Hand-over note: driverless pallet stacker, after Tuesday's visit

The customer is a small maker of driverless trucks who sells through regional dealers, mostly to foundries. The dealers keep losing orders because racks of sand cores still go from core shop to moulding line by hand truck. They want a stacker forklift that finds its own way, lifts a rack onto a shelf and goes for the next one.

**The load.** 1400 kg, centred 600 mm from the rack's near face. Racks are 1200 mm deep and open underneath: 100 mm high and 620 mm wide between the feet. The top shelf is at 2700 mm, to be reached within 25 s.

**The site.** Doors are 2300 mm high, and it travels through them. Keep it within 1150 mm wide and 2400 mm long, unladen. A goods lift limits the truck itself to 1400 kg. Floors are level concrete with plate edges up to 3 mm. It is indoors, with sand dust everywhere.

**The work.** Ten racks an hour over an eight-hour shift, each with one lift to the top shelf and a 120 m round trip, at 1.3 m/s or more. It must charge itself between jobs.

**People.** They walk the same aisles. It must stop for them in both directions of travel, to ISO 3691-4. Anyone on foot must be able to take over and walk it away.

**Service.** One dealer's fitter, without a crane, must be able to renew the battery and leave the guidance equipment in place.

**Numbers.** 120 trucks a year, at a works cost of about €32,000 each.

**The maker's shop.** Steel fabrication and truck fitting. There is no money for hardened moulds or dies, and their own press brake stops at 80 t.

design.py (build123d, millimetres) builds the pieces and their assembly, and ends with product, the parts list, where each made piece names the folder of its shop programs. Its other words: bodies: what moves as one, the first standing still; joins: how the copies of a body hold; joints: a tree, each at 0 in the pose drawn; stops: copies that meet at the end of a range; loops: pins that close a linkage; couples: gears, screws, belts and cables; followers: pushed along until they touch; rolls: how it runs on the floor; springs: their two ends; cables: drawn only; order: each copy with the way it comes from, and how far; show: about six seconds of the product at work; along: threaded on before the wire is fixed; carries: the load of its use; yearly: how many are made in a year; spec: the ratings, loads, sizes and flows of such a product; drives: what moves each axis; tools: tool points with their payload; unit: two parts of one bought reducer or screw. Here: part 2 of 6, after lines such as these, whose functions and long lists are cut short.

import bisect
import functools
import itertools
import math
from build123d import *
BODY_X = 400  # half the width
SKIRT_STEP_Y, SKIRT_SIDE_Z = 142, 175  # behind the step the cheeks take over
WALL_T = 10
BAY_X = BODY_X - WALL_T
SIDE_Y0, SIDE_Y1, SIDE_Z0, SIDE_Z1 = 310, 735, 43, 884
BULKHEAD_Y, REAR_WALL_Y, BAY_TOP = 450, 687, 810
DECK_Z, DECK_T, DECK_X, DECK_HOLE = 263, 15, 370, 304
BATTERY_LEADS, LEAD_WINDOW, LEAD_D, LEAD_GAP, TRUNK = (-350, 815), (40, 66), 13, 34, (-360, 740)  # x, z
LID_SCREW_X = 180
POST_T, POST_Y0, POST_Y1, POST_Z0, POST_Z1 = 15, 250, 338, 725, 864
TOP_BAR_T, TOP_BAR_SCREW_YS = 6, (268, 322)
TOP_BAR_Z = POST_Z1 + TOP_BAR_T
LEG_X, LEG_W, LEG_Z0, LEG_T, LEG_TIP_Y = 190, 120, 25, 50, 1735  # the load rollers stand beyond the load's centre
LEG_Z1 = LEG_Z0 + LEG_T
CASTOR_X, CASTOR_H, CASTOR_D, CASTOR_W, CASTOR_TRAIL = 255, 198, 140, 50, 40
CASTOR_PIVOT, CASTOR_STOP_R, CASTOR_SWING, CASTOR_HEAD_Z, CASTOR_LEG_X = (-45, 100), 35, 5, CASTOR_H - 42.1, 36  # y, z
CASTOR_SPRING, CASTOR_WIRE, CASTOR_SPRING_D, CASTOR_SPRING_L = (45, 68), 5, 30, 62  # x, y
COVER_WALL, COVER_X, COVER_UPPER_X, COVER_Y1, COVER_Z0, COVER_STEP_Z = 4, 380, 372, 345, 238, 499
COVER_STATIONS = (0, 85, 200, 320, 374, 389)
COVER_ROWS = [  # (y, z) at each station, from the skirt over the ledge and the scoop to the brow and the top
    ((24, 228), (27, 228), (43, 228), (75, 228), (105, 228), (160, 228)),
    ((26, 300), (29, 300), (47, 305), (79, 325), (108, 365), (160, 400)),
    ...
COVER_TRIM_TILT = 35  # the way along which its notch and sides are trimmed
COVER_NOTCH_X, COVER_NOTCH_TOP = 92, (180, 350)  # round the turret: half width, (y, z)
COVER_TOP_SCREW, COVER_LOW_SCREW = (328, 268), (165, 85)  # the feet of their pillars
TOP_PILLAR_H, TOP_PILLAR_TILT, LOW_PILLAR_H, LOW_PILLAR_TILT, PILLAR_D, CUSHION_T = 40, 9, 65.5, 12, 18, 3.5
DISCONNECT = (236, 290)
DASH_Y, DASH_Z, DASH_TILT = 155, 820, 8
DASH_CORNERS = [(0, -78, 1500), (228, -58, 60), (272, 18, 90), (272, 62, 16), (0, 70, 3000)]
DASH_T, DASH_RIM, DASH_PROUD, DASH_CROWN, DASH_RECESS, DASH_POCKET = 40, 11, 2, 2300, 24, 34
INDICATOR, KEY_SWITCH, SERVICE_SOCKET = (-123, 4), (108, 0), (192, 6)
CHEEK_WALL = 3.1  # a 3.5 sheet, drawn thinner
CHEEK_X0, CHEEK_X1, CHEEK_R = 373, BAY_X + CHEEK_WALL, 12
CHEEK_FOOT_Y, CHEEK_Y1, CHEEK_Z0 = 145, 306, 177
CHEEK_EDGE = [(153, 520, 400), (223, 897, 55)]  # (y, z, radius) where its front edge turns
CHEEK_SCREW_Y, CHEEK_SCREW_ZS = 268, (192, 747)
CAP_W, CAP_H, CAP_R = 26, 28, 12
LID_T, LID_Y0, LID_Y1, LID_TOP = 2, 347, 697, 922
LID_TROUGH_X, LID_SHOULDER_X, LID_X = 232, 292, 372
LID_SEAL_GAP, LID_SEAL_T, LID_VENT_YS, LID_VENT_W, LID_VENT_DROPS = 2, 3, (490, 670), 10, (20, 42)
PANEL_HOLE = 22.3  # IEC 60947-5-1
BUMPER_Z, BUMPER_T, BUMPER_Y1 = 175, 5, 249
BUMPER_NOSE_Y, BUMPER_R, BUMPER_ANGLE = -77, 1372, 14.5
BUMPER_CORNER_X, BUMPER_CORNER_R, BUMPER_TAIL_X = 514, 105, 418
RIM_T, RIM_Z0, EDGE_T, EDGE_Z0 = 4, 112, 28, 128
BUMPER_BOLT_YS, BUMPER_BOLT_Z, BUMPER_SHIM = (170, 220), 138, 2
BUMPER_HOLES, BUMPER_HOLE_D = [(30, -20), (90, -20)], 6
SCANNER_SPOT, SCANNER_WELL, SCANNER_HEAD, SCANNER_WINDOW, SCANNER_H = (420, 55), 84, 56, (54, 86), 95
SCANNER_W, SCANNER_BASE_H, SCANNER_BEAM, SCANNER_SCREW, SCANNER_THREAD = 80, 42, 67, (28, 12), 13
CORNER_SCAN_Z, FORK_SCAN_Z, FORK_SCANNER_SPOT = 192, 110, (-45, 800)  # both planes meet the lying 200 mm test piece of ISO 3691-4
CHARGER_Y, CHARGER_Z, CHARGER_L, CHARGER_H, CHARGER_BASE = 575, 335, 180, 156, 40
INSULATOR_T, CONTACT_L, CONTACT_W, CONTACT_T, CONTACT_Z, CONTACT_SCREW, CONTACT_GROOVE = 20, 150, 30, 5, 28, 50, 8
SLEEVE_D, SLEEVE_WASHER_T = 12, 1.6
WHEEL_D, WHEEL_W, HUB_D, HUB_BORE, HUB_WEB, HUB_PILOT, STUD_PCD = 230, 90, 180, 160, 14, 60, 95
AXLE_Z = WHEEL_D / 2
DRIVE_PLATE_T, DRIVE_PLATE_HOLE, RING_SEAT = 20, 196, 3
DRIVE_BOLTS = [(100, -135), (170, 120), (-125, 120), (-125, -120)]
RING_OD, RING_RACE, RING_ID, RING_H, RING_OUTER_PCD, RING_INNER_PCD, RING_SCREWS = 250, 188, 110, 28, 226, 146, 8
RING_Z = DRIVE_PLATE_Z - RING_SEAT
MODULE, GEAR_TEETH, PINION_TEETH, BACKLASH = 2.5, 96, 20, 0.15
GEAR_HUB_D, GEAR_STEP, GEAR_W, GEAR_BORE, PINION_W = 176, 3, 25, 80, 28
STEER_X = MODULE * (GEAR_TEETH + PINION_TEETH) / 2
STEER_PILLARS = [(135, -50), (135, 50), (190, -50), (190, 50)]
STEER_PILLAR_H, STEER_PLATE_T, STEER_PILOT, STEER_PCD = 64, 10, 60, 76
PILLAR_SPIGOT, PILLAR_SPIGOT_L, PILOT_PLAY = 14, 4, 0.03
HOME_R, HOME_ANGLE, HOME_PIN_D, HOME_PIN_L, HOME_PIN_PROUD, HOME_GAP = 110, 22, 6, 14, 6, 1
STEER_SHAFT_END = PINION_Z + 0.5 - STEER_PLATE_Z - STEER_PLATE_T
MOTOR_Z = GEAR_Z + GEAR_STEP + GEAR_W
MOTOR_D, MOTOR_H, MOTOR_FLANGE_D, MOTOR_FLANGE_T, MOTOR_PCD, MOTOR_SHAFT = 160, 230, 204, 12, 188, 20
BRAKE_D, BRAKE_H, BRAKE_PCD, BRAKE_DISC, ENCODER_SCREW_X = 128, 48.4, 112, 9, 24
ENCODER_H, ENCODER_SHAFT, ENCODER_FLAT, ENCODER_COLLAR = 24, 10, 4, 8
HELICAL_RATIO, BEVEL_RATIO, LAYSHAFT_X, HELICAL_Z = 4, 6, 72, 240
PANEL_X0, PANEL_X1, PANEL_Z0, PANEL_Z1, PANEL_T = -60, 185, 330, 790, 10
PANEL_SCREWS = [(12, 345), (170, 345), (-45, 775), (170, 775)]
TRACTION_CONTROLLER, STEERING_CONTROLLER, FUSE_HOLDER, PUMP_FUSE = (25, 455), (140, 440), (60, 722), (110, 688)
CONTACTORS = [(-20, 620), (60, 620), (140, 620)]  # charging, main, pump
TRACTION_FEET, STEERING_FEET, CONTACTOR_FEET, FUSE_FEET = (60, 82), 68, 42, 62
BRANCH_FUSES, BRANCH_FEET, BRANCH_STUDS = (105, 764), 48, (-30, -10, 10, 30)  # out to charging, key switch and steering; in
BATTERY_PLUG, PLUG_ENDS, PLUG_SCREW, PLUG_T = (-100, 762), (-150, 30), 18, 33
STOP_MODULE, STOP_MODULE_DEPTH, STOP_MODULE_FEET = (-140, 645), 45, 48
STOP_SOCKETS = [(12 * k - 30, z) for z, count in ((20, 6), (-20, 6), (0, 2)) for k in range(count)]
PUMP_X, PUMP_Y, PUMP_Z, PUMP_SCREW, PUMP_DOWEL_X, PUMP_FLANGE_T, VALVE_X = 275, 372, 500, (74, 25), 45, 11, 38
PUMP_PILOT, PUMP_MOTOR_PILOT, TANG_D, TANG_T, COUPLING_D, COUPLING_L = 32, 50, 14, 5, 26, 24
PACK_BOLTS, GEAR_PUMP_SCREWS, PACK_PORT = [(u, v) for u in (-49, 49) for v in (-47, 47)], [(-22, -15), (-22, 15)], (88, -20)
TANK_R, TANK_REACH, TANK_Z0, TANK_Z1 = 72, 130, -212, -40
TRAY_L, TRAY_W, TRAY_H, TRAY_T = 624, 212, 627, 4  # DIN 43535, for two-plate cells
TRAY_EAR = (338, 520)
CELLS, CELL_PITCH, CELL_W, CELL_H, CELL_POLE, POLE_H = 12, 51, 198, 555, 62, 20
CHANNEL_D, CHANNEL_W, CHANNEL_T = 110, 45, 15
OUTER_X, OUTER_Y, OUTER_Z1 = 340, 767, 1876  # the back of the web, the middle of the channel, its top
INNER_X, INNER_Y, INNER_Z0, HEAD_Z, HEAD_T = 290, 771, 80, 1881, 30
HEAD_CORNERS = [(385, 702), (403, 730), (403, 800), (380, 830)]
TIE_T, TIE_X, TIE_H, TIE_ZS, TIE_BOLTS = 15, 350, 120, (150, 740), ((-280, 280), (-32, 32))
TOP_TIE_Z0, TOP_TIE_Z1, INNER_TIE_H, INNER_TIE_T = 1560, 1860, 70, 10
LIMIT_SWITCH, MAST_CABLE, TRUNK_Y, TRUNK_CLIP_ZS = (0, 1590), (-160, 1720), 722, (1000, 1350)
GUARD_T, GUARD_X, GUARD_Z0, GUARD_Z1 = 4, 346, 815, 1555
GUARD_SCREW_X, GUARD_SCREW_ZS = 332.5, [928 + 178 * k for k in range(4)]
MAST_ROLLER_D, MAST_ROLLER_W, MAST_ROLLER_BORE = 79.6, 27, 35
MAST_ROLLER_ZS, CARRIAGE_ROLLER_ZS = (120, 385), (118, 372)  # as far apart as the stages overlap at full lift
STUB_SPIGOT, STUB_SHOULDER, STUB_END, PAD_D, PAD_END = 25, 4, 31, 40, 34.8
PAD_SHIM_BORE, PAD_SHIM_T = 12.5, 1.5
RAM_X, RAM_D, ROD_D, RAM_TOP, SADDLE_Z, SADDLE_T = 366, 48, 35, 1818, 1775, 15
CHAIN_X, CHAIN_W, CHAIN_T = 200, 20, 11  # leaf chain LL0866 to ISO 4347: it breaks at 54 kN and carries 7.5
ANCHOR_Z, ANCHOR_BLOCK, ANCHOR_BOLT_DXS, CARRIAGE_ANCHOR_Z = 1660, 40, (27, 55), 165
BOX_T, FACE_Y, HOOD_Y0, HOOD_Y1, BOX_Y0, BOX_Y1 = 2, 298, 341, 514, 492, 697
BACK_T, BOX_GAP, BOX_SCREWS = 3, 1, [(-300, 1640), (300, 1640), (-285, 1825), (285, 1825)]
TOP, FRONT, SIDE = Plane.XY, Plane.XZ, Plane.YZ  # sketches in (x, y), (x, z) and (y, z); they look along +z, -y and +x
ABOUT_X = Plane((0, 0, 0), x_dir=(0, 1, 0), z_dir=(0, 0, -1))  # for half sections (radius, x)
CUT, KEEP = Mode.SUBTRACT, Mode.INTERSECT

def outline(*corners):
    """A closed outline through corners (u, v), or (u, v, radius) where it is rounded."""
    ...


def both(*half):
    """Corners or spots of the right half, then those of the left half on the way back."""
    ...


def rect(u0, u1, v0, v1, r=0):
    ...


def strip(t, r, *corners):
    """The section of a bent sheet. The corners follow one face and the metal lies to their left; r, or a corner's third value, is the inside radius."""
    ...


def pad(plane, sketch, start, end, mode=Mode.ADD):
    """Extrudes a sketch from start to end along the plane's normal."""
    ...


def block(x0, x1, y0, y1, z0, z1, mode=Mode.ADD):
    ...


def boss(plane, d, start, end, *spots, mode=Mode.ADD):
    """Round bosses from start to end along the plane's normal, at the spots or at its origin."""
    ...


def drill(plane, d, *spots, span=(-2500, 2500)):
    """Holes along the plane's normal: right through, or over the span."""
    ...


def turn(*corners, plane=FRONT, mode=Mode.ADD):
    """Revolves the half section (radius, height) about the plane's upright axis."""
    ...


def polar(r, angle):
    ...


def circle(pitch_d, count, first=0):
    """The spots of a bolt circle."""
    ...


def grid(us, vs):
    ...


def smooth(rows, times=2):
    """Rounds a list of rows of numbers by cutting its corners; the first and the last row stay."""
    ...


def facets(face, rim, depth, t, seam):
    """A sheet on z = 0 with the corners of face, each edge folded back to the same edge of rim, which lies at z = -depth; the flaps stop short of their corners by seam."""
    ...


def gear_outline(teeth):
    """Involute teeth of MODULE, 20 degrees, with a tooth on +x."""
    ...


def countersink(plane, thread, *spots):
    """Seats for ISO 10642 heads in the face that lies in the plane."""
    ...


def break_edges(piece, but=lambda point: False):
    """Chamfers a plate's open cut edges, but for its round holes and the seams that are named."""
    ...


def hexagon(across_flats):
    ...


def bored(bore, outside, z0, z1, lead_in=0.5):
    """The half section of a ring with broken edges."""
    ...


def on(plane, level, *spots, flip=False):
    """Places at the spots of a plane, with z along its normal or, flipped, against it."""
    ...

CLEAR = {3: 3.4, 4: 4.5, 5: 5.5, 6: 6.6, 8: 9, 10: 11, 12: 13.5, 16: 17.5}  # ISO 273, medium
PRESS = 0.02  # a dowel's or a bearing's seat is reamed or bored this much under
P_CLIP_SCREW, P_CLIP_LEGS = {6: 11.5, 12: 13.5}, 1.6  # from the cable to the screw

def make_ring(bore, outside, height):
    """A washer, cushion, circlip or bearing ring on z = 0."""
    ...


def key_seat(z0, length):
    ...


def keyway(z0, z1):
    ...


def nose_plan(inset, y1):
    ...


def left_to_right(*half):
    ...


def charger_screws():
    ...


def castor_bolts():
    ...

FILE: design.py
def make_castor_plate():
    with BuildPart() as plate:
        pad(TOP, rect(-68, 68, -55, 55, 10), CASTOR_H - 8, CASTOR_H)
        turn((0, CASTOR_H - 8), (42, CASTOR_H - 8), (42, CASTOR_H - 22), (15, CASTOR_H - 22), (15, CASTOR_H - 42.2), (24, CASTOR_H - 42.2), (24, CASTOR_H - 50), (0, CASTOR_H - 50))
        drill(TOP, CLEAR[10], *castor_bolts())
    return plate.part


def make_castor_fork():
    """The swivelling head, with the pivot and the stop pins of the swing arm."""
    top, x, (y, z) = CASTOR_HEAD_Z + 20, CASTOR_W / 2 + 3, CASTOR_PIVOT
    reach, neck = [v + CASTOR_SPRING_D / 2 + 1 for v in CASTOR_SPRING], CASTOR_SPRING[1] - CASTOR_SPRING_D / 2 - 1
    with BuildPart() as fork:
        pad(SIDE, outline((y - 15, top), (y - 15, z - 15, 12), (y + 47, z - 15, 12), (y + 72, top)), -CASTOR_LEG_X, CASTOR_LEG_X)
        block(-x, x, -80, 80, 0, CASTOR_HEAD_Z, CUT)
        pad(TOP, outline(*both((CASTOR_LEG_X, y - 15), (CASTOR_LEG_X, neck, 4), (reach[0], neck, 14), (*reach, 14))), CASTOR_HEAD_Z, top)
        drill(TOP, 30.1, span=(CASTOR_HEAD_Z, top))
        for side in (-1, 1):
            boss(SIDE, 15.9, side * x, side * (CASTOR_LEG_X + 10.4), CASTOR_PIVOT)
            boss(SIDE, 24, side * (CASTOR_LEG_X + 10.4), side * (CASTOR_LEG_X + 15), CASTOR_PIVOT)
            boss(SIDE, 10, side * x, side * (CASTOR_LEG_X + 10), (y + CASTOR_STOP_R, z))
    return fork.part


def make_castor_arm():
    """It carries the axle, and gives 7 mm to a bump so that the drive wheel keeps its load."""
    (y, z), spring_y, seat, slack = CASTOR_PIVOT, CASTOR_SPRING[1], CASTOR_HEAD_Z - CASTOR_SPRING_L, math.degrees(0.2 / CASTOR_STOP_R)
    x0, x1, r = CASTOR_LEG_X + 0.2, CASTOR_LEG_X + 10.2, CASTOR_SPRING_D / 2
    with BuildPart() as arm:
        pad(SIDE, outline((y - 16, z + 16, 14), (y - 16, z - 16, 14), (CASTOR_TRAIL, 50, 20), (spring_y + r, 60, 10), (spring_y + r, seat), (25, seat), (5, z + 16, 10)), x0, x1)
        boss(TOP, 2 * r, seat - 10, seat, CASTOR_SPRING)
        boss(TOP, CASTOR_SPRING_D - 2 * CASTOR_WIRE - 1, seat, seat + 10, CASTOR_SPRING)
        boss(SIDE, 28, CASTOR_W / 2 + 3, x1, (CASTOR_TRAIL, CASTOR_D / 2))
        boss(SIDE, 19.9, 0, x1, (CASTOR_TRAIL, CASTOR_D / 2))
        drill(SIDE, 16, CASTOR_PIVOT)
        with BuildSketch(SIDE):
            with Locations(CASTOR_PIVOT):
                SlotArc(Edge.make_circle(CASTOR_STOP_R, start_angle=slack - CASTOR_SWING, end_angle=-slack), 10.4)
        extrude(amount=x1, mode=CUT)
        mirror(about=SIDE)
    return arm.part


def make_castor_spring():
    """Soft and far preloaded: the pair keeps the empty truck level, and leaves all further weight to the drive wheel."""
    return make_ring(CASTOR_SPRING_D - 2 * CASTOR_WIRE, CASTOR_SPRING_D, CASTOR_SPRING_L)


def make_castor_wheel():
    w, r = CASTOR_W / 2, CASTOR_D / 2
    with BuildPart() as wheel:
        turn(*[(c[0], side * c[1], *c[2:]) for side in (-1, 1) for c in [(10, w + 2.8), (24, w + 2.8), (28, 8), (r - 22, 8), (r - 18, w), (r, w, 6)][::-side]])
    return wheel.part


# ---------------------------------------------------------------- Covers
DASH = Plane((0, DASH_Y, DASH_Z), x_dir=(1, 0, 0), z_dir=(0, *polar(1, 180 - DASH_TILT)))
LOW_PILLARS = [p * Rot(LOW_PILLAR_TILT, 0, 0) for p in on(TOP, DECK_Z, *both(COVER_LOW_SCREW))]
TOP_PILLARS = [Pos(x, y, TOP_BAR_Z) * Rot(0, 0, math.copysign(90, x)) * Rot(TOP_PILLAR_TILT, 0, 0) for x, y in both(COVER_TOP_SCREW)]
COVER_SEATS = [p * Pos(0, 0, TOP_PILLAR_H) for p in TOP_PILLARS] + [p * Pos(0, 0, LOW_PILLAR_H) for p in LOW_PILLARS]
COVER_TRIM = Plane((0, 0, 0), x_dir=(1, 0, 0), z_dir=(0, *polar(1, 180 - COVER_TRIM_TILT)))


@functools.cache
def cover_face():
    across = [smooth(left_to_right(*[(x, *point) for x, point in zip(COVER_STATIONS, row)]), 3) for row in COVER_ROWS]
    return Face.make_surface_from_array_of_points([smooth(list(column), 3) for column in zip(*across)], tol=0.25, min_deg=3)


def cover_trims():
    """What the router takes off the formed shell, seen along COVER_TRIM: the turret's notch, and each side above the step."""
    notch, step = (COVER_TRIM.to_local_coords(Vector(0, *point)).Y for point in (COVER_NOTCH_TOP, (SKIRT_STEP_Y, COVER_STEP_Z)))
    return [outline(*both((COVER_NOTCH_X, 100), (COVER_NOTCH_X, notch, 30))),
            *[outline((side * COVER_UPPER_X, step, 9), (side * 420, step), (side * 420, 1050), (side * COVER_UPPER_X, 1050)) for side in (1, -1)]]


def dash_outline(inset=0):
    return offset(outline(*both(*DASH_CORNERS)), -inset) if inset else outline(*both(*DASH_CORNERS))


def make_front_cover():
    face, trims, window = cover_face(), cover_trims(), dash_outline(-0.2)
    with BuildPart() as cover:
        add(Solid.thicken(face, math.copysign(COVER_WALL, face.normal_at(0.5, 0.5).Y)))
        block(-COVER_X, COVER_X, 0, COVER_Y1, COVER_Z0, 1000, KEEP)
        for trim in trims:
            pad(COVER_TRIM, trim, -100, 500, CUT)
        pad(DASH, window, -60, 20, CUT)
        for seat in COVER_SEATS:
            drill(Plane(seat), 8, span=(-10, 20))
        drill(TOP, 24, DISCONNECT, span=(880, 950))
    return cover.part


def dash_pockets():
    return [rect(KEY_SWITCH[0] - 36, KEY_SWITCH[0] + 42, -48, 46, 12), outline((160, -44, 12), (212, -40, 30), (244, 46, 12), (160, 46, 12))]


def make_dash():
    rim, recess, pockets = dash_outline(), dash_outline(DASH_RIM), dash_pockets()
    with BuildPart() as dash:
        pad(TOP, rim, DASH_PROUD - DASH_T, DASH_PROUD)
        boss(FRONT, 2 * DASH_CROWN, -100, 100, (0, DASH_PROUD - DASH_CROWN), mode=KEEP)
        pad(TOP, recess, DASH_PROUD - DASH_RECESS, DASH_PROUD, CUT)
        for pocket in pockets:
            pad(TOP, pocket, DASH_PROUD - DASH_POCKET, 0, CUT)
        drill(TOP, PANEL_HOLE, INDICATOR, KEY_SWITCH, SERVICE_SOCKET)
    return dash.part


def cheek_body(inset, x0):
    """The cheek's solid form from x0 outward, inset from its outside; it runs on past the trimmed rear and lower edges."""
    (y0, z0, r0), (y1, z1, r1) = CHEEK_EDGE
    edge = offset(outline((CHEEK_FOOT_Y, CHEEK_Z0 - 40, 30), (y0, z0, r0), (y1, z1, r1), (CHEEK_Y1 + 40, z1, 30), (CHEEK_Y1 + 40, CHEEK_Z0 - 40, 30)), (CHEEK_X0 - x0) / 14 - inset)
    with BuildPart() as body:
        extrude(SIDE.offset(x0) * edge, CHEEK_X1 - inset - x0, dir=(1, 0, 0), taper=math.degrees(math.atan(1 / 14)))
        fillet(body.edges().group_by(Axis.X)[-1], CHEEK_R - inset)
    return body.part


def make_cheek(side):
    outside, inside = cheek_body(0, CHEEK_X0 - 5), cheek_body(CHEEK_WALL, CHEEK_X0 - 6)
    with BuildPart() as cheek:
        add(outside)
        add(inside, mode=CUT)
        block(CHEEK_X0, BODY_X, 0, CHEEK_Y1, CHEEK_Z0, 1000, KEEP)
        drill(SIDE, CLEAR[6], *grid([CHEEK_SCREW_Y], CHEEK_SCREW_ZS))
        if side < 0:
            mirror(about=SIDE, mode=Mode.REPLACE)
    return cheek.part


def make_side_cap():
    half = (SIDE_Y1 - SIDE_Y0) / 2 - 2
    with BuildPart() as cap:
        pad(TOP, rect(-CAP_W / 2, CAP_W / 2, -half, half, CAP_R + 0.5), 0, CAP_H)
        fillet(cap.edges().group_by(Axis.Z)[-1], CAP_R)
    return cap.part


def lid_screws():
    return grid((-LID_SCREW_X, LID_SCREW_X), (BULKHEAD_Y + WALL_T / 2, REAR_WALL_Y + WALL_T / 2))


def make_lid():
    """Slots high in its shoulders let the battery's gas out: 70 cm2, where EN 62485-3 asks 55 for these cells."""
    under = LID_TOP - LID_T
    with BuildPart() as lid:
        pad(FRONT, strip(LID_T, 4, *left_to_right((LID_TROUGH_X, BAY_TOP), (LID_SHOULDER_X, under), (LID_X - LID_T, under), (LID_X - LID_T, SIDE_Z1 + 6))), -LID_Y1 - 6, -LID_Y0)
        drill(TOP, CLEAR[5], *lid_screws())
        for side in (1, -1):
            up = Vector(side * (LID_SHOULDER_X - LID_TROUGH_X), 0, under - BAY_TOP).normalized()
            slope = Plane((side * LID_SHOULDER_X, 0, under), x_dir=up, z_dir=up.cross(Vector(0, 1, 0)))
            for drop in LID_VENT_DROPS:
                pad(slope, rect(-drop - LID_VENT_W / 2, LID_VENT_W / 2 - drop, *LID_VENT_YS, 4), -2 * LID_T, 2 * LID_T, CUT)
    return lid.part


def make_lid_end():
    slope = (LID_SHOULDER_X - LID_TROUGH_X) / (LID_TOP - LID_T - BAY_TOP)
    x0, height = LID_TROUGH_X + LID_T * (slope - math.hypot(1, slope)), 98
    with BuildPart() as end:
        pad(FRONT, outline(*both((x0, 0, 4), (x0 + slope * height, height))), -LID_T, 0)
    return end.part


def top_bar_screws():
    return grid((POST_T / 2 - BAY_X, BAY_X - POST_T / 2), TOP_BAR_SCREW_YS)


def make_top_bar():
    with BuildPart() as bar:
        pad(TOP, rect(1 - BAY_X, BAY_X - 1, POST_Y0, POST_Y1, 4), 0, TOP_BAR_T)
        drill(TOP, CLEAR[5], *top_bar_screws())
        drill(TOP, PANEL_HOLE, DISCONNECT)
    return bar.part


def make_pillar(height, thread=6, mitre=0):
    """A round bar, welded at its foot and tapped at its top."""
    with BuildPart() as pillar:
        boss(TOP, PILLAR_D, -PILLAR_D, height)
        split(bisect_by=TOP.rotated((-mitre, 0, 0)))
        drill(TOP, thread, span=(height - 20, height))
    return pillar.part


# ---------------------------------------------------------------- Bumper and charging block
def bumper_corners(inset=0):
    """The right half of the rim's outside; a corner's third value is its radius, less the inset."""
    angle = math.radians(BUMPER_ANGLE)
    apex = BUMPER_NOSE_Y - BUMPER_R * (1 / math.cos(angle) - 1)
    return [(0, apex, BUMPER_R - inset), (BUMPER_CORNER_X, apex + BUMPER_CORNER_X * math.tan(angle), BUMPER_CORNER_R - inset), (BUMPER_TAIL_X, BUMPER_Y1)]


def make_bumper_plate():
    with BuildPart() as plate:
        pad(TOP, outline(*both(*bumper_corners())), -BUMPER_T, 0)
        pad(TOP, nose_plan(-BUMPER_SHIM, SIDE_Y0), -BUMPER_T, 0, CUT)
        drill(TOP, SCANNER_WELL, *both(SCANNER_SPOT))
        drill(TOP, BUMPER_HOLE_D, *both(*BUMPER_HOLES))
    return plate.part


def make_bumper_rim(dressed=True):
    with BuildPart() as rim:
        pad(TOP, strip(RIM_T, 0, *left_to_right(*bumper_corners(RIM_T))), RIM_Z0 - BUMPER_Z, -BUMPER_T)
        if dressed:
            break_edges(rim, but=lambda p: p.Z > -BUMPER_T - 1)
    return rim.part


def make_contact_edge():
    with BuildPart() as edge:
        pad(TOP, strip(EDGE_T, 0, *left_to_right(*bumper_corners())[::-1]), EDGE_Z0 - BUMPER_Z, 1)
        outer = [face for face in edge.faces().filter_by(Axis.Z, reverse=True) if abs(face.normal_at().Z) < 0.1 and face.area > 2000 and face.normal_at().dot(face.center() - Vector(0, 100, 0)) > 0]
        fillet([e for face in outer for e in face.edges() if e.bounding_box().size.Z < 1], 18)
    return edge.part


def make_bumper_lug():
    with BuildPart() as lug:
        pad(SIDE, rect(BUMPER_BOLT_YS[0] - 22, BUMPER_BOLT_YS[1] + 22, BUMPER_BOLT_Z - 20, BUMPER_Z - BUMPER_T), -WALL_T / 2, WALL_T / 2)
        drill(SIDE, 10, *grid(BUMPER_BOLT_YS, [BUMPER_BOLT_Z]))
    return lug.part


def make_scanner_seat():
    """The scanner's back is screwed to it. Its top edge is welded under the bumper, or its foot on the cross tie."""
    foot, top = LEG_Z0 + WALL_T - FORK_SCAN_Z + SCANNER_BEAM, BUMPER_Z - BUMPER_T - CORNER_SCAN_Z + SCANNER_BEAM
    half = SCANNER_W / 2
    with BuildPart() as seat:
        pad(FRONT, rect(-half + 3, half - 3, foot, top), -half - BUMPER_T, -half)
        drill(FRONT, CLEAR[5], *both(SCANNER_SCREW))
        drill(FRONT, 18, (0, SCANNER_SCREW[1]))
    return seat.part


def make_safety_scanner():
    """It looks toward -y, and its lead leaves at the back, between the screws. On the bumper only its head stands out of the well."""
    half, head, (low, high) = SCANNER_W / 2, SCANNER_HEAD / 2, SCANNER_WINDOW
    with BuildPart() as scanner:
        pad(TOP, outline(*both((half, -half, 30), (half, half, 3))), 0, SCANNER_BASE_H)
        pad(TOP, rect(-head, head, -head, head, 8), SCANNER_BASE_H, low)
        turn((0, low), (head - 5, low), (head - 2, high), (0, high))
        block(-16, 16, 16, head, low, high)
        pad(TOP, rect(-head, head, -head, head, 8), high, SCANNER_H)
        drill(FRONT, 5, *both(SCANNER_SCREW), span=(-half, SCANNER_THREAD - half))
    return scanner.part


def contact_screws():
    return grid((-CONTACT_SCREW, CONTACT_SCREW), (-CONTACT_Z, CONTACT_Z))


def make_charger_base():
    corners = [(CHARGER_L / 2 * u, CHARGER_H / 2 * v) for u, v in ((1, -1), (1, 1), (-1, 1), (-1, -1))]
    tray = facets(corners, corners, CHARGER_BASE, BOX_T, 2.3)
    with BuildPart() as base:
        add(tray)
        drill(TOP, CLEAR[6], *charger_screws())
        pad(TOP, rect(-CONTACT_SCREW - 14, CONTACT_SCREW + 14, -CONTACT_Z - 14, CONTACT_Z + 14, 8), -BOX_T, 0, CUT)
    return base.part


def make_charger_spacer():
    with BuildPart() as spacer:
        turn(*bored(CLEAR[6], 12, 0, CHARGER_BASE - BOX_T))
    return spacer.part


def make_ring_terminal():
    """For 16 mm2 on an M6 stud; the wire leaves along +x."""
    with BuildPart() as terminal:
        pad(TOP, outline((-6, -6, 5.9), (6, -6), (14, -2), (14, 2), (6, 6), (-6, 6, 5.9)), 0, 2)
        boss(SIDE, 7.5, 13, 24, (0, 3.75))
        drill(SIDE, 5.5, (0, 3.75), span=(14, 24))
        drill(TOP, 6.4)
    return terminal.part


def contact_grooves():
    return [rect(-CONTACT_L / 2 - 5, CONTACT_L / 2 + 5, z - CONTACT_W / 2 - 1, z + CONTACT_W / 2 + 1, 7) for z in (-CONTACT_Z, CONTACT_Z)]


def make_insulator():
    grooves = contact_grooves()
    with BuildPart() as insulator:
        pad(TOP, rect(-CHARGER_L / 2, CHARGER_L / 2, -CHARGER_H / 2, CHARGER_H / 2), 0, INSULATOR_T)
        for groove in grooves:
            pad(TOP, groove, INSULATOR_T - CONTACT_GROOVE, INSULATOR_T, CUT)
        drill(TOP, CLEAR[6], *charger_screws())
        drill(TOP, SLEEVE_D + 0.2, *contact_screws())
        drill(TOP, 19, *charger_screws(), span=(INSULATOR_T - 8, INSULATOR_T))
    return insulator.part


def make_contact_sleeve():
    """The contact screw clamps plate, sleeve and washer metal to metal; the insulator only lies between them."""
    with BuildPart() as sleeve:
        turn(*bored(CLEAR[6], SLEEVE_D, 0, INSULATOR_T - CONTACT_GROOVE, 0.3))
    return sleeve.part


def make_contact_plate():
    with BuildPart() as plate:
        pad(TOP, rect(-CONTACT_L / 2, CONTACT_L / 2, -CONTACT_W / 2, CONTACT_W / 2, 6), -CONTACT_T, 0)
        drill(TOP, CLEAR[6], *both((CONTACT_SCREW, 0)))
        countersink(TOP, 6, *both((CONTACT_SCREW, 0)))
    return plate.part

# ---------------------------------------------------------------- Drive unit
AXLE = ABOUT_X.offset(-AXLE_Z)


def ring_spots(pitch_d):
    return circle(pitch_d, RING_SCREWS, 180 / RING_SCREWS)


def drive_plate_outline():
    return outline((-148, -150, 30), (115, -150, 12), (115, -68, 10), (212, -68, 15), (212, 143, 15), (-148, 143, 25))


def make_drive_plate():
    edge = drive_plate_outline()
    with BuildPart() as plate:
        pad(TOP, edge, -DRIVE_PLATE_T, 0)
        drill(TOP, DRIVE_PLATE_HOLE)
        drill(TOP, RING_OD + 2 * PILOT_PLAY, span=(-RING_SEAT, 0))
        drill(TOP, 8, *ring_spots(RING_OUTER_PCD), *STEER_PILLARS)
        drill(TOP, PILLAR_SPIGOT, *STEER_PILLARS, span=(-PILLAR_SPIGOT_L - 0.5, 0))
        drill(TOP, CLEAR[12], *DRIVE_BOLTS)
    return plate.part


def make_ring_outer():
    with BuildPart() as ring:
        turn(*bored(RING_RACE + 0.1, RING_OD, 0, RING_H, 1))
        with Locations((0, 0, RING_H / 2)):
            Torus(RING_RACE / 2, 6.05, mode=CUT)
        drill(TOP, CLEAR[8], *ring_spots(RING_OUTER_PCD))
        drill(TOP, 14, *ring_spots(RING_OUTER_PCD), span=(RING_H - 9, RING_H))
    return ring.part


def make_ring_inner():
    with BuildPart() as ring:
        turn(*bored(RING_ID, RING_RACE, 0, RING_H, 1))
        with Locations((0, 0, RING_H / 2)):
            Torus(RING_RACE / 2, 6)  # the row of balls
        drill(TOP, CLEAR[10], *ring_spots(RING_INNER_PCD))
    return ring.part


def make_steering_gear():
    teeth, top, spigot = gear_outline(GEAR_TEETH), GEAR_STEP + GEAR_W, RING_ID / 2 - 0.03
    with BuildPart() as gear:
        pad(TOP, teeth, GEAR_STEP, top)
        turn((0, -6), (spigot - 1, -6), (spigot, -5), (spigot, 0), (GEAR_HUB_D / 2, 0), (GEAR_HUB_D / 2, GEAR_STEP), (0, GEAR_STEP))
        turn((0, -6), (GEAR_BORE / 2, -6), (GEAR_BORE / 2, top - 1), (GEAR_BORE / 2 + 1, top), (0, top), mode=CUT)
        drill(TOP, CLEAR[10], *ring_spots(RING_INNER_PCD))
        drill(TOP, 18, *ring_spots(RING_INNER_PCD), span=(top - 11, top))
        drill(TOP, 8, *circle(MOTOR_PCD, 4, 45))
        drill(TOP, HOME_PIN_D - PRESS, polar(HOME_R, HOME_ANGLE), span=(top + HOME_PIN_PROUD - HOME_PIN_L - 1, top))  # the pin passes under the home switch when the wheel is straight
    return gear.part


def make_pinion():
    teeth = gear_outline(PINION_TEETH)
    with BuildPart() as pinion:
        pad(TOP, teeth, 0, PINION_W)
        r = MOTOR_SHAFT / 2
        turn((0, 0), (r + 0.5, 0), (r, 0.5), (r, PINION_W - 0.5), (r + 0.5, PINION_W), (0, PINION_W), mode=CUT)
        keyway(0, PINION_W)
    return pinion.part


def make_steering_pillar():
    """A spigot at each end locates the steering plate on the drive plate."""
    bore, spigot, r, h, end = CLEAR[8] / 2, (PILLAR_SPIGOT - PILOT_PLAY) / 2, PILLAR_D / 2, STEER_PILLAR_H, PILLAR_SPIGOT_L
    with BuildPart() as pillar:
        turn((bore, -end), (spigot - 0.5, -end), (spigot, 0.5 - end), (spigot, 0), (r, 0), (r, h), (spigot, h), (spigot, h + end - 0.5), (spigot - 0.5, h + end), (bore, h + end))
    return pillar.part


def steering_plate_pillars():
    return [(x - STEER_X, y) for x, y in STEER_PILLARS]


def make_steering_plate():
    x, y = polar(HOME_R, HOME_ANGLE)
    with BuildPart() as plate:
        pad(TOP, outline((-40, -64, 10), (60, -64, 10), (60, 64, 10), (-59, 64, 6), (-40, 16, 20)), 0, STEER_PLATE_T)
        drill(TOP, STEER_PILOT + PILOT_PLAY)
        drill(TOP, CLEAR[6], *circle(STEER_PCD, 4, 45))
        drill(TOP, CLEAR[8], *steering_plate_pillars())
        drill(TOP, PILLAR_SPIGOT, *steering_plate_pillars(), span=(0, PILLAR_SPIGOT_L + 0.5))
        drill(TOP, 8, (x - STEER_X, y))
    return plate.part


def make_steering_motor():
    """400 W servo with multi-turn absolute encoder on a 40:1 planetary reducer; the flange face is z = 0."""
    with BuildPart() as motor:
        turn((12.6, -4), (STEER_PILOT / 2, -4), (STEER_PILOT / 2, 0), (43, 0), (43, 14), (40, 14), (40, 92), (0, 92), (0, 40.1), (16.1, 40.1), (16.1, 19.9), (12.6, 19.9))
        pad(TOP, rect(-32, 32, -32, 32, 6), 92, 112)
        pad(TOP, outline(*both((22, -30), (30, -22), (30, 22), (22, 30))), 112, 215)
        boss(TOP, 54, 215, 245)
        boss(FRONT, 18, -44, -25, (0, 195), (0, 230))
        drill(TOP, 6, *circle(STEER_PCD, 4, 45), span=(0, 13))
    return motor.part


def make_steering_output():
    end, shoulder, r = STEER_SHAFT_END, STEER_SHAFT_END + PINION_W - 0.5, MOTOR_SHAFT / 2 - 0.01
    with BuildPart() as shaft:
        turn((0, end), (r - 0.5, end), (r, end + 0.5), (r, shoulder), (12.55, shoulder), (12.55, 20), (16.05, 20), (16.05, 40), (0, 40))
        key_seat(end + 4, 20)
        drill(TOP, 6, span=(end, end + 18))
    return shaft.part


def make_gearbox_case():
    """Helical and bevel wheel gearbox in an iron case that hangs beside the wheel."""
    top = RING_Z - 18
    with BuildPart() as case:
        boss(TOP, 170, top, RING_Z)
        boss(TOP, RING_ID - 0.05, RING_Z, RING_Z + 8)
        pad(TOP, outline((-42, -30, 25), (LAYSHAFT_X + 66, -84, 64), (LAYSHAFT_X + 66, 84, 64), (-42, 30, 25)), WHEEL_D + 4, top)
        pad(SIDE, outline((-52, WHEEL_D + 4), (-80, AXLE_Z), (80, AXLE_Z), (52, WHEEL_D + 4)), 49, 108)
        turn((0, 34), (40, 34), (48, 49), (80, 49), (80, 108, 4), (58, 112), (44, 128), (0, 128), plane=AXLE)
        boss(SIDE, 12, 108, 115, *[(y, AXLE_Z + z) for y, z in circle(140, 8, 22.5)])
        boss(SIDE, 16, 108, 116, (0, 212))
        boss(TOP, 120, HELICAL_Z - 1, HELICAL_Z + 18, (LAYSHAFT_X, 0), mode=CUT)
        drill(TOP, 36, span=(HELICAL_Z - 0.1, RING_Z + 8))
        drill(TOP, 42, (LAYSHAFT_X, 0), span=(AXLE_Z + 54, HELICAL_Z))
        turn((0, 34), (31, 34), (31, 58), (56, 58), (56, 76), (73, 76), (73, 102), (31, 102), (31, 122), (0, 122), plane=AXLE, mode=CUT)
        drill(TOP, 10, *ring_spots(RING_INNER_PCD), span=(top, RING_Z))
    return case.part


def make_gearbox_input():
    r = LAYSHAFT_X / (HELICAL_RATIO + 1)
    with BuildPart() as pinion:  # teeth drawn as their pitch surface
        turn((0, HELICAL_Z), (r - 0.05, HELICAL_Z), (r - 0.05, HELICAL_Z + 19), (17.95, HELICAL_Z + 19), (17.95, RING_Z + 16), (0, RING_Z + 16))
        drill(TOP, MOTOR_SHAFT, span=(RING_Z - 14, RING_Z + 16))
        keyway(RING_Z - 14, RING_Z + 16)
    return pinion.part


def make_gearbox_layshaft():
    r = LAYSHAFT_X * HELICAL_RATIO / (HELICAL_RATIO + 1)
    with BuildPart() as shaft:  # teeth drawn as their pitch surfaces
        turn((0, AXLE_Z + 58), (58 / BEVEL_RATIO, AXLE_Z + 58), (72 / BEVEL_RATIO, AXLE_Z + 72), (13, AXLE_Z + 74), (13, AXLE_Z + 76), (10, AXLE_Z + 76), (10, HELICAL_Z - 4),
             (14, HELICAL_Z - 4), (14, HELICAL_Z), (r, HELICAL_Z), (r, HELICAL_Z + 17), (0, HELICAL_Z + 17))
    return shaft.part


def make_layshaft_bearing():
    return make_ring(20.06, 42, 15)


def make_gearbox_output():
    face = LAYSHAFT_X + 0.3
    with BuildPart() as shaft:  # teeth drawn as their pitch surface
        turn((0, 2), (HUB_PILOT / 2 - 0.03, 2), (HUB_PILOT / 2 - 0.03, HUB_WEB), (62, HUB_WEB), (62, 30), (17.5, 30), (17.5, 58.1), (24, 58.1), (24, 88), (54, 88), (58, face + 58 / BEVEL_RATIO),
             (71, face + 71 / BEVEL_RATIO), (71, 100), (24, 100), (24, 103.9), (17.5, 103.9), (17.5, 120), (0, 120), plane=AXLE)
        boss(SIDE, 12, -15, HUB_WEB, *[(y, AXLE_Z + z) for y, z in circle(STUD_PCD, 5)])
    return shaft.part


def make_output_bearing():
    return make_ring(35.06, 62, 18)


def make_output_seal():
    with BuildPart() as seal:
        turn((31, 0), (31, 5.5), (28, 5.5), (28, 2), (22, 2), (17, 5.5), (17, 3), (20, 0))
    return seal.part


def make_wheel_hub():
    r, w, b, p = HUB_D / 2, WHEEL_W / 2, HUB_BORE / 2, HUB_PILOT / 2
    with BuildPart() as hub:
        turn((p, 0), (b, 0), (b, -w), (r - 1, -w), (r, 1 - w), (r, w - 1), (r - 1, w), (b, w), (b, HUB_WEB), (p + 1, HUB_WEB), (p, HUB_WEB - 1))
        drill(TOP, 13, *circle(STUD_PCD, 5))
    return hub.part


def make_tyre():
    """The tread is cast on the hub's bonding coat, and recast when it is worn."""
    r, w = HUB_D / 2 + 0.02, WHEEL_W / 2
    with BuildPart() as tyre:
        turn((r, -w), (WHEEL_D / 2, -w, 6), (WHEEL_D / 2, w, 6), (r, w))
    return tyre.part


def motor_studs():
    return [polar(MOTOR_D / 2 - 6, angle) for angle in (-25, 0, 25)]


def make_motor_housing():
    """24 V, 2.3 kW three-phase motor; the flange face is z = 0."""
    r = MOTOR_D / 2
    with BuildPart() as housing:
        turn((10.5, -5), (GEAR_BORE / 2 - 0.03, -5), (GEAR_BORE / 2 - 0.03, 0), (MOTOR_FLANGE_D / 2, 0), (MOTOR_FLANGE_D / 2, MOTOR_FLANGE_T), (r, MOTOR_FLANGE_T), (r, MOTOR_H),
             (13, MOTOR_H), (13, MOTOR_H - 4), (26, MOTOR_H - 4), (26, MOTOR_H - 19), (r - 10, MOTOR_H - 19), (r - 10, 19), (26, 19), (26, 4), (10.5, 4))
        with PolarLocations(r - 0.5, 24, 7.5):
            with Locations((0, 0, MOTOR_H / 2)):
                Box(8, 11, MOTOR_H - 70, mode=CUT)
        boss(TOP, 11, MOTOR_H, MOTOR_H + 10, *motor_studs())
        boss(TOP, 8, MOTOR_H + 10, MOTOR_H + 26, *motor_studs())
        drill(TOP, CLEAR[8], *circle(MOTOR_PCD, 4, 45))
        drill(TOP, 6, *circle(BRAKE_PCD, 3, 60), span=(MOTOR_H - 15, MOTOR_H))
    return housing.part


def make_motor_stator():
    with BuildPart() as stator:
        r = MOTOR_D / 2 - 10
        turn((42.4, 50), (46, 50), (46, 24, 8), (r - 4, 24, 8), (r - 4, 50), (r, 50), (r, 180), (r - 4, 180), (r - 4, 206, 8), (46, 206, 8), (46, 180), (42.4, 180))
    return stator.part


def make_motor_rotor():
    end, r = RING_Z - 14 - MOTOR_Z, MOTOR_SHAFT / 2 - 0.01
    stub, top = ENCODER_SHAFT / 2 - 0.01, MOTOR_H + BRAKE_H + ENCODER_H + ENCODER_COLLAR
    with BuildPart() as rotor:
        turn((0, end), (r - 0.5, end), (r, end + 0.5), (r, 4.2), (12.5, 4.2), (12.5, 19.1), (16, 19.1), (16, 42), (40, 42), (42, 50), (42, 180), (40, 188), (16, 188), (16, MOTOR_H - 19.1),
             (12.5, MOTOR_H - 19.1), (12.5, MOTOR_H - 3), (r, MOTOR_H - 3), (r, MOTOR_H + 30), (stub, MOTOR_H + 30), (stub, top), (0, top))
        block(-stub, stub, ENCODER_FLAT, stub, top - ENCODER_COLLAR, top, CUT)
        key_seat(end + 5, 20)
        key_seat(MOTOR_H, 20)
    return rotor.part


def make_motor_bearing():
    return make_ring(25.04, 52, 15)


def make_brake_body():
    spots = circle(BRAKE_PCD, 3, 60)
    with BuildPart() as body:
        turn(*bored(35, BRAKE_D, BRAKE_DISC + 7.2, BRAKE_H, 1))
        boss(TOP, BRAKE_D - 1, BRAKE_DISC + 0.2, BRAKE_DISC + 7)  # the armature, drawn released
        boss(TOP, 10, 0, BRAKE_DISC + 8, *spots)
        drill(TOP, 35)
        drill(TOP, 6.4, *spots)
        drill(TOP, 4, *both((ENCODER_SCREW_X, 0)), span=(BRAKE_H - 10, BRAKE_H))
    return body.part


def make_brake_rotor():
    with BuildPart() as rotor:
        turn((MOTOR_SHAFT / 2, 0.05), (50, 0.05), (50, BRAKE_DISC), (17, BRAKE_DISC), (17, 20), (MOTOR_SHAFT / 2, 20))
        keyway(0, 20)
    return rotor.part


def make_motor_encoder():
    with BuildPart() as encoder:
        pad(TOP, rect(-30, 30, -8, 8, 7), 0, 3)
        turn((0, 0), (19, 0), (19, ENCODER_H, 3), (0, ENCODER_H))
        drill(TOP, 14.1)
        drill(TOP, 30.2, span=(9.9, 12.1))
        drill(TOP, CLEAR[4], *both((ENCODER_SCREW_X, 0)))
    return encoder.part


def make_encoder_hub():
    """The encoder's hollow shaft and disc; a set screw in its collar bears on the flat of the motor's shaft."""
    bore, top = ENCODER_SHAFT / 2, ENCODER_H + ENCODER_COLLAR
    with BuildPart() as hub:
        turn((bore, 1), (7, 1), (7, 10), (15, 10), (15, 12), (7, 12), (7, ENCODER_H + 0.5), (10, ENCODER_H + 0.5), (10, top), (bore, top))
        drill(FRONT, 3, (0, top - ENCODER_COLLAR / 2), span=(-10, 0))
    return hub.part


# ---------------------------------------------------------------- Power, battery and hydraulics
def traction_feet():
    return grid((-TRACTION_FEET[0], TRACTION_FEET[0]), (-TRACTION_FEET[1], TRACTION_FEET[1]))


def panel_feet():
    """The M5 holes of the power panel, in the order traction controller, steering controller, contactors, fuses."""
    return [*[(TRACTION_CONTROLLER[0] + x, TRACTION_CONTROLLER[1] + z) for x, z in traction_feet()],
            *[(STEERING_CONTROLLER[0], STEERING_CONTROLLER[1] + dz) for dz in (-STEERING_FEET, STEERING_FEET)],
            *[(x, z + dz) for x, z in CONTACTORS for dz in (-CONTACTOR_FEET, CONTACTOR_FEET)],
            *[(x + side * feet, z) for (x, z), feet in ((FUSE_HOLDER, FUSE_FEET), (PUMP_FUSE, FUSE_FEET), (BRANCH_FUSES, BRANCH_FEET)) for side in (-1, 1)]]


def make_power_panel():
    with BuildPart() as panel:
        pad(FRONT, rect(PANEL_X0, PANEL_X1, PANEL_Z0, PANEL_Z1, 6), 0, PANEL_T)
        drill(FRONT, CLEAR[6], *PANEL_SCREWS)
        drill(FRONT, 5, *panel_feet())
    return panel.part


def traction_posts():
    """B+, B-, U, V and W."""
    return [(42, 55), (42, -55), (-42, 55), (-42, 0), (-42, -55)]


def make_traction_controller():
    with BuildPart() as controller:
        pad(TOP, rect(-70, 70, -90, 90, 6), 0, 6)
        pad(TOP, rect(-66, 66, -74, 74, 10), 6, 52)
        boss(TOP, 18, 52, 60, *traction_posts())
        boss(TOP, 8, 60, 70, *traction_posts())
        pad(TOP, rect(-14, 14, -32, 32, 4), 52, 68)
        drill(TOP, CLEAR[5], *traction_feet())
    return controller.part


def make_steering_controller():
    with BuildPart() as controller:
        pad(TOP, rect(-36, 36, -76, 76, 5), 0, 6)
        pad(TOP, rect(-34, 34, -58, 58, 6), 6, 40)
        for y in (-36, 0, 36):
            block(-20, 20, y - 8, y + 8, 40, 52)
        drill(TOP, CLEAR[5], (0, -STEERING_FEET), (0, STEERING_FEET))
    return controller.part


def make_contactor(width=56, stud=8):
    with BuildPart() as contactor:
        pad(TOP, rect(-18, 18, -50, 50, 4), 0, 6)
        block(4 - width / 2, width / 2 - 4, -32, -28, 6, 52)
        boss(FRONT, 44, -8, 28, (0, 28))
        pad(TOP, rect(-width / 2, width / 2, 8, 34, 4), 6, 54)
        boss(TOP, stud, 54, 70, *both((15, 21)))
        drill(TOP, CLEAR[5], (0, -CONTACTOR_FEET), (0, CONTACTOR_FEET))
    return contactor.part


def make_stop_module():
    """Its relay contacts lie in series with the coils of the contactors, the brake and both valves."""
    with BuildPart() as module:
        pad(TOP, rect(-45, 45, -STOP_MODULE_FEET - 7, STOP_MODULE_FEET + 7, 4), 0, 4)
        pad(TOP, rect(-45, 45, -38, 38, 4), 4, STOP_MODULE_DEPTH - 8)
        boss(TOP, 10, 4, STOP_MODULE_DEPTH, *STOP_SOCKETS)
        drill(TOP, CLEAR[5], (0, -STOP_MODULE_FEET), (0, STOP_MODULE_FEET))
    return module.part


def make_fuse_holder():
    with BuildPart() as holder:
        pad(TOP, rect(-72, 72, -16, 16, 5), 0, 6)
        block(-48, 48, -16, 16, 6, 22)
        block(-40, 40, -10, 10, 22, 24)
        block(-16, 16, -12, 12, 22, 32)
        boss(TOP, 8, 24, 42, *both((30, 0)))
        drill(TOP, CLEAR[5], *both((FUSE_FEET, 0)))
    return holder.part


def make_branch_fuses():
    with BuildPart() as holder:
        pad(TOP, rect(-BRANCH_FEET - 7, BRANCH_FEET + 7, -18, 18, 5), 0, 6)
        block(-40, 40, -18, 18, 6, 24)
        boss(TOP, 6, 24, 36, *grid(BRANCH_STUDS, [0]))
        drill(TOP, CLEAR[5], *both((BRANCH_FEET, 0)))
    return holder.part


def make_battery_plug():
    """The truck's half is screwed to the bulkhead; the battery's half pulls out toward -x."""
    with BuildPart() as plug:
        pad(TOP, rect(*PLUG_ENDS, -35, 35, 4), 0, PLUG_T)
        pad(TOP, rect(-66, -54, -38, 38, 2), 0, PLUG_T + 3)
        drill(TOP, CLEAR[5], (0, -PLUG_SCREW), (0, PLUG_SCREW))
    return plug.part


def make_disconnect():
    """The panel's underside is z = 0; the threaded neck stands up through it."""
    with BuildPart() as switch:
        pad(TOP, rect(-34, 34, -26, 26, 6), -62, 0)
        boss(TOP, 8, -78, -62, *both((18, 0)))
        boss(TOP, 22, 0, 20)
        boss(TOP, 10, 20, 78)
    return switch.part


def make_disconnect_knob():
    """Its neck sinks into the cover's hole over the switch's travel."""
    with BuildPart() as knob:
        turn((5, 0), (11, 0), (11, 7), (19, 7), (19, 18), (27, 21), (27, 30, 4), (0, 32), (0, 24), (5, 24))
    return knob.part


def make_valve_block():
    """Check and relief valves, and a blocking valve in series with the proportional lowering valve; the origin is the middle of the block. It hangs on two dowels while it is screwed on."""
    back, (x, y) = BULKHEAD_Y - PUMP_Y, PACK_PORT
    with BuildPart() as valves:
        block(-62, 62, -66, back, -26, 26)
        pad(FRONT, rect(-PUMP_SCREW[0] - 12, PUMP_SCREW[0] + 12, -26, PUMP_SCREW[1] + 12, 4), -back, PUMP_FLANGE_T - back)
        boss(FRONT, 36, 66, 118, *both((VALVE_X, 0)))
        pad(FRONT, hexagon(22), 66, 92)
        pad(SIDE, Pos(y, 0) * hexagon(22), -x - 10, x + 10)  # G1/4 elbows
        boss(TOP, 18, -26, 0, *both(PACK_PORT))
        drill(TOP, PUMP_PILOT)
        drill(TOP, PUMP_MOTOR_PILOT, span=(21, 26))
        drill(FRONT, CLEAR[10], *both(PUMP_SCREW))
        drill(FRONT, 8.2, *both((PUMP_DOWEL_X, 0)), span=(-back, 16 - back))
        drill(TOP, CLEAR[6], *PACK_BOLTS)
        drill(TOP, 8, *GEAR_PUMP_SCREWS, span=(-26, -6))
    return valves.part


def make_pump_motor():
    pilot = (PUMP_MOTOR_PILOT - PILOT_PLAY) / 2
    with BuildPart() as motor:
        turn((0, 22), (pilot, 22), (pilot, 26), (57, 26), (57, 190), (59, 190), (59, 228, 8), (0, 228))
        pad(TOP, rect(-60, 60, -60, 60, 12), 26, 36)
        drill(TOP, TANG_D + 0.1, span=(22, 215))
        drill(TOP, 70.6, span=(59.9, 180.1))
        boss(TOP, 8, 228, 246, *both((28, 25)))
        drill(TOP, CLEAR[6], *PACK_BOLTS)
    return motor.part


def tang(play=0):
    """The section of a shaft's flat drive end."""
    return rect(-TANG_D / 2 + 0.5 - play, TANG_D / 2 - 0.5 + play, -TANG_T / 2 - play, TANG_T / 2 + play, 2)


def make_pump_armature():
    shoulder, r = COUPLING_L / 2 + 0.1, TANG_D / 2
    with BuildPart() as armature:
        turn((0, shoulder), (r, shoulder), (r, 60), (35, 60), (35, 180), (r, 180), (r, 214), (0, 214))
        pad(TOP, tang(), 3, shoulder)
    return armature.part


def make_pump_coupling():
    """The tangs of motor and pump stand in its two crossed slots; it carries 12 N m."""
    with BuildPart() as coupling:
        turn((0, -COUPLING_L / 2), (COUPLING_D / 2, -COUPLING_L / 2, 1), (COUPLING_D / 2, COUPLING_L / 2, 1), (0, COUPLING_L / 2))
        pad(TOP, tang(0.04), 2.5, COUPLING_L / 2, CUT)
        pad(TOP.rotated((0, 0, 90)), tang(0.04), -COUPLING_L / 2, -2.5, CUT)
    return coupling.part


def make_pump_shaft():
    shoulder, r = -COUPLING_L / 2 - 0.1, TANG_D / 2
    with BuildPart() as shaft:  # its gear is drawn as a plain wheel
        turn((0, -84), (r, -84), (r, -68), (14, -68), (14, -52), (r, -52), (r, shoulder), (0, shoulder))
        pad(TOP.rotated((0, 0, 90)), tang(), shoulder, -3)
    return shaft.part


def make_gear_pump():
    with BuildPart() as pump:
        pad(TOP, rect(-34, 34, -28, 28, 14), -96, -26)
        boss(TOP, PUMP_PILOT - PILOT_PLAY, -26, -20)
        drill(TOP, TANG_D + 0.1, span=(-85, -20))
        drill(TOP, 28.1, span=(-68.05, -51.95))
        boss(TOP, 14, -178, -96, (14, 0))
        boss(TOP, 46, -204, -178, (14, 0))  # suction strainer
        drill(TOP, CLEAR[8], *GEAR_PUMP_SCREWS)
    return pump.part


def tank_body(inset):
    with BuildPart() as body:
        pad(TOP, rect(inset - TANK_R, TANK_R - inset, inset - TANK_R - TANK_REACH, TANK_R - inset, TANK_R - 2 - inset), TANK_Z0 + inset, TANK_Z1 - inset)
        fillet(body.edges().filter_by(lambda e: e.bounding_box().size.Z < 1), 12 - inset)
    return body.part


def make_oil_tank():
    """The rams take 2.8 of its 4.6 litres, and the rest covers the strainer."""
    outside, inside = tank_body(0), tank_body(3)
    with BuildPart() as tank:
        add(outside)
        add(inside, mode=CUT)
        boss(TOP, 116, TANK_Z1 - 2, -36)
        pad(TOP, rect(-60, 60, -60, 60, 12), -36, -26)
        drill(TOP, 108, span=(TANK_Z1 - 5, -26))
        boss(TOP, 40, TANK_Z1, TANK_Z1 + 25, (20, -TANK_REACH - 20))
        pad(FRONT, Pos(0, TANK_Z0 + 16) * hexagon(19), TANK_R + TANK_REACH - 2, TANK_R + TANK_REACH + 12)  # drain plug
        drill(TOP, 6, *PACK_BOLTS, span=(-36, -26))
    return tank.part


def make_tray_side(ears):
    half, ear = TRAY_L / 2, TRAY_EAR[1]
    with BuildPart() as side:
        pad(FRONT, rect(-half, half, 0, TRAY_H), -TRAY_T, 0)
        if ears:
            pad(FRONT, rect(-TRAY_EAR[0] - 18, TRAY_EAR[0] + 18, ear - 22, ear + 22, 8), -TRAY_T, 0)
            drill(FRONT, CLEAR[10], *both(TRAY_EAR))
    return side.part


def make_tray_end():
    with BuildPart() as end:
        pad(SIDE, rect(TRAY_T - TRAY_W / 2, TRAY_W / 2 - TRAY_T, 0, TRAY_H), -TRAY_T / 2, TRAY_T / 2)
        drill(SIDE, 28, *both((55, TRAY_H - 30)))  # for the lifting hooks
    return end.part


def make_tray_bottom():
    with BuildPart() as bottom:
        pad(TOP, rect(TRAY_T - TRAY_L / 2, TRAY_L / 2 - TRAY_T, TRAY_T - TRAY_W / 2, TRAY_W / 2 - TRAY_T), 0, TRAY_T)
    return bottom.part


def make_cell():
    """A gel cell, charged in the truck; with the lid off it lifts out by itself, under the control box. It is drawn with the packing that wedges it in the tray."""
    with BuildPart() as cell:
        pad(TOP, rect(0.2 - CELL_PITCH / 2, CELL_PITCH / 2 - 0.2, -CELL_W / 2, CELL_W / 2, 4), 0, CELL_H)
        boss(TOP, 26, CELL_H, CELL_H + POLE_H, (0, -CELL_POLE), (0, CELL_POLE))
        turn((0, CELL_H), (16, CELL_H), (16, CELL_H + 12, 3), (0, CELL_H + 12))  # relief valve
        drill(TOP, 10, (0, -CELL_POLE), (0, CELL_POLE), span=(CELL_H, CELL_H + POLE_H))
    return cell.part


def make_cell_link():
    with BuildPart() as link:
        block(-CELL_PITCH / 2, CELL_PITCH / 2, -8, 8, 0, 8)
        boss(TOP, 30, 0, 8, *both((CELL_PITCH / 2, 0)))
        drill(TOP, CLEAR[10], *both((CELL_PITCH / 2, 0)))
    return link.part


def make_battery_lug():
    with BuildPart() as lug:
        boss(TOP, 30, 0, 8)
        boss(FRONT, LEAD_D + 1, -34, -10, (0, 7))
        drill(TOP, CLEAR[10])
    return lug.part


# ---------------------------------------------------------------- Mast
def channel(z0, z1):
    """Mast section with the back of its web on x = 0 and its flanges toward -x. It is rolled from 18MnNb6, whose tracks bear 900 MPa."""
    half, w, t = CHANNEL_D / 2, CHANNEL_W, CHANNEL_T
    pad(TOP, outline((0, -half), (0, half), (-w, half), (-w, half - t), (-t, half - t), (-t, t - half), (-w, t - half), (-w, -half)), z0, z1)


def saddle_ys():
    return (CHANNEL_T - CHANNEL_D) / 2, (CHANNEL_D - CHANNEL_T) / 2


def make_outer_channel(side):
    with BuildPart() as rail:
        channel(LEG_Z1, OUTER_Z1)
        drill(FRONT, 6, *grid([GUARD_SCREW_X - OUTER_X], GUARD_SCREW_ZS), span=(CHANNEL_D / 2 - 16, CHANNEL_D / 2))
        drill(SIDE, 6, *grid(saddle_ys(), [SADDLE_Z]), span=(-18, 0))
        if side < 0:
            drill(SIDE, 5, *grid([TRUNK_Y + P_CLIP_SCREW[12] - OUTER_Y], TRUNK_CLIP_ZS), span=(-10, 0))
            mirror(about=SIDE, mode=Mode.REPLACE)
    return rail.part


def make_inner_channel(side):
    with BuildPart() as rail:
        channel(INNER_Z0, HEAD_Z)
        drill(SIDE, STUB_SPIGOT, *grid([OUTER_Y - INNER_Y], MAST_ROLLER_ZS))
        if side < 0:
            mirror(about=SIDE, mode=Mode.REPLACE)
    return rail.part


def make_mast_tie():
    with BuildPart() as tie:
        pad(FRONT, rect(-TIE_X + 8, TIE_X - 8, -TIE_H / 2, TIE_H / 2), 0, TIE_T)
        drill(FRONT, 12, *grid(*TIE_BOLTS))
    return tie.part


def anchor_bolts():
    return both(*[(CHAIN_X - dx, ANCHOR_Z + ANCHOR_BLOCK / 2) for dx in ANCHOR_BOLT_DXS])


def make_top_tie(dressed=True):
    with BuildPart() as tie:
        pad(FRONT, outline(*both((OUTER_X - 8, TOP_TIE_Z0), (OUTER_X - 8, TOP_TIE_Z1))), 0, TIE_T)
        drill(FRONT, 8, *BOX_SCREWS)
        drill(FRONT, CLEAR[12], *anchor_bolts())
        drill(FRONT, 12.5, LIMIT_SWITCH)
        drill(FRONT, 20, MAST_CABLE)
        if dressed:
            break_edges(tie, but=lambda p: abs(p.X) > OUTER_X - CHANNEL_W)
    return tie.part


def make_inner_tie():
    with BuildPart() as tie:
        pad(FRONT, rect(CHANNEL_W - INNER_X, INNER_X - CHANNEL_W, INNER_Z0, INNER_Z0 + INNER_TIE_H), 0, INNER_TIE_T)
    return tie.part


def make_head_plate(dressed=True):
    with BuildPart() as plate:
        pad(TOP, outline(*both(*[(x, y - OUTER_Y, 8) for x, y in HEAD_CORNERS])), 0, HEAD_T)
        drill(TOP, CLEAR[12], *both((RAM_X, 0)))
        drill(TOP, 20, *both((RAM_X, 0)), span=(HEAD_T - 13, HEAD_T))
        if dressed:
            break_edges(plate)
    return plate.part


def make_guard():
    with BuildPart() as guard:
        pad(FRONT, rect(-GUARD_X, GUARD_X, GUARD_Z0, GUARD_Z1, 8), 0, GUARD_T)
        drill(FRONT, 8, *grid((-GUARD_SCREW_X, GUARD_SCREW_X), GUARD_SCREW_ZS))
    return guard.part


def make_roller_stub():
    """z = 0 bears on the web or cheek that it is welded to."""
    r, s = MAST_ROLLER_BORE / 2 + 0.01, STUB_SPIGOT / 2 - 0.05
    with BuildPart() as stub:
        turn((0, -12), (s - 1, -12), (s, -11), (s, 0), (22, 0), (22, STUB_SHOULDER), (r, STUB_SHOULDER), (r, STUB_END - 1), (r - 1, STUB_END), (0, STUB_END))
        drill(TOP, 12, span=(STUB_END - 10, STUB_END))
    return stub.part


def make_side_pad():
    """It takes the side thrust and keeps the roller on, and the web keeps it in."""
    seat = STUB_END + PAD_SHIM_T
    with BuildPart() as side_pad:
        turn((0, STUB_END - 7), (5.5, STUB_END - 7), (6.045, STUB_END - 6), (6.045, seat), (PAD_D / 2, seat), (PAD_D / 2, PAD_END - 1), (PAD_D / 2 - 1, PAD_END), (0, PAD_END))
    return side_pad.part


def make_pad_shim():
    """It sets a stage's side play to 0.4. The welded stages are measured, and each pad takes 0 to 3 of shims, in steps of 0.1; this is the middle size."""
    with BuildPart() as shim:
        boss(TOP, PAD_D, 0, PAD_SHIM_T)
        drill(TOP, PAD_SHIM_BORE)
    return shim.part


def make_mast_roller_inner():
    z0, z1 = STUB_SHOULDER, STUB_SHOULDER + MAST_ROLLER_W
    with BuildPart() as ring:
        turn((MAST_ROLLER_BORE / 2, z0), (24, z0), (24, z0 + 5), (29, z0 + 5, 4), (29, z1 - 5, 4), (24, z1 - 5), (24, z1), (MAST_ROLLER_BORE / 2, z1))
    return ring.part


def make_mast_roller():
    z0, z1, r = STUB_SHOULDER, STUB_SHOULDER + MAST_ROLLER_W, MAST_ROLLER_D / 2
    with BuildPart() as ring:
        turn((24.05, z0), (r, z0, 1), (r, z1, 1), (24.05, z1), (24.05, z1 - 4.95), (29.05, z1 - 4.95, 4), (29.05, z0 + 4.95, 4), (24.05, z0 + 4.95))
    return ring.part
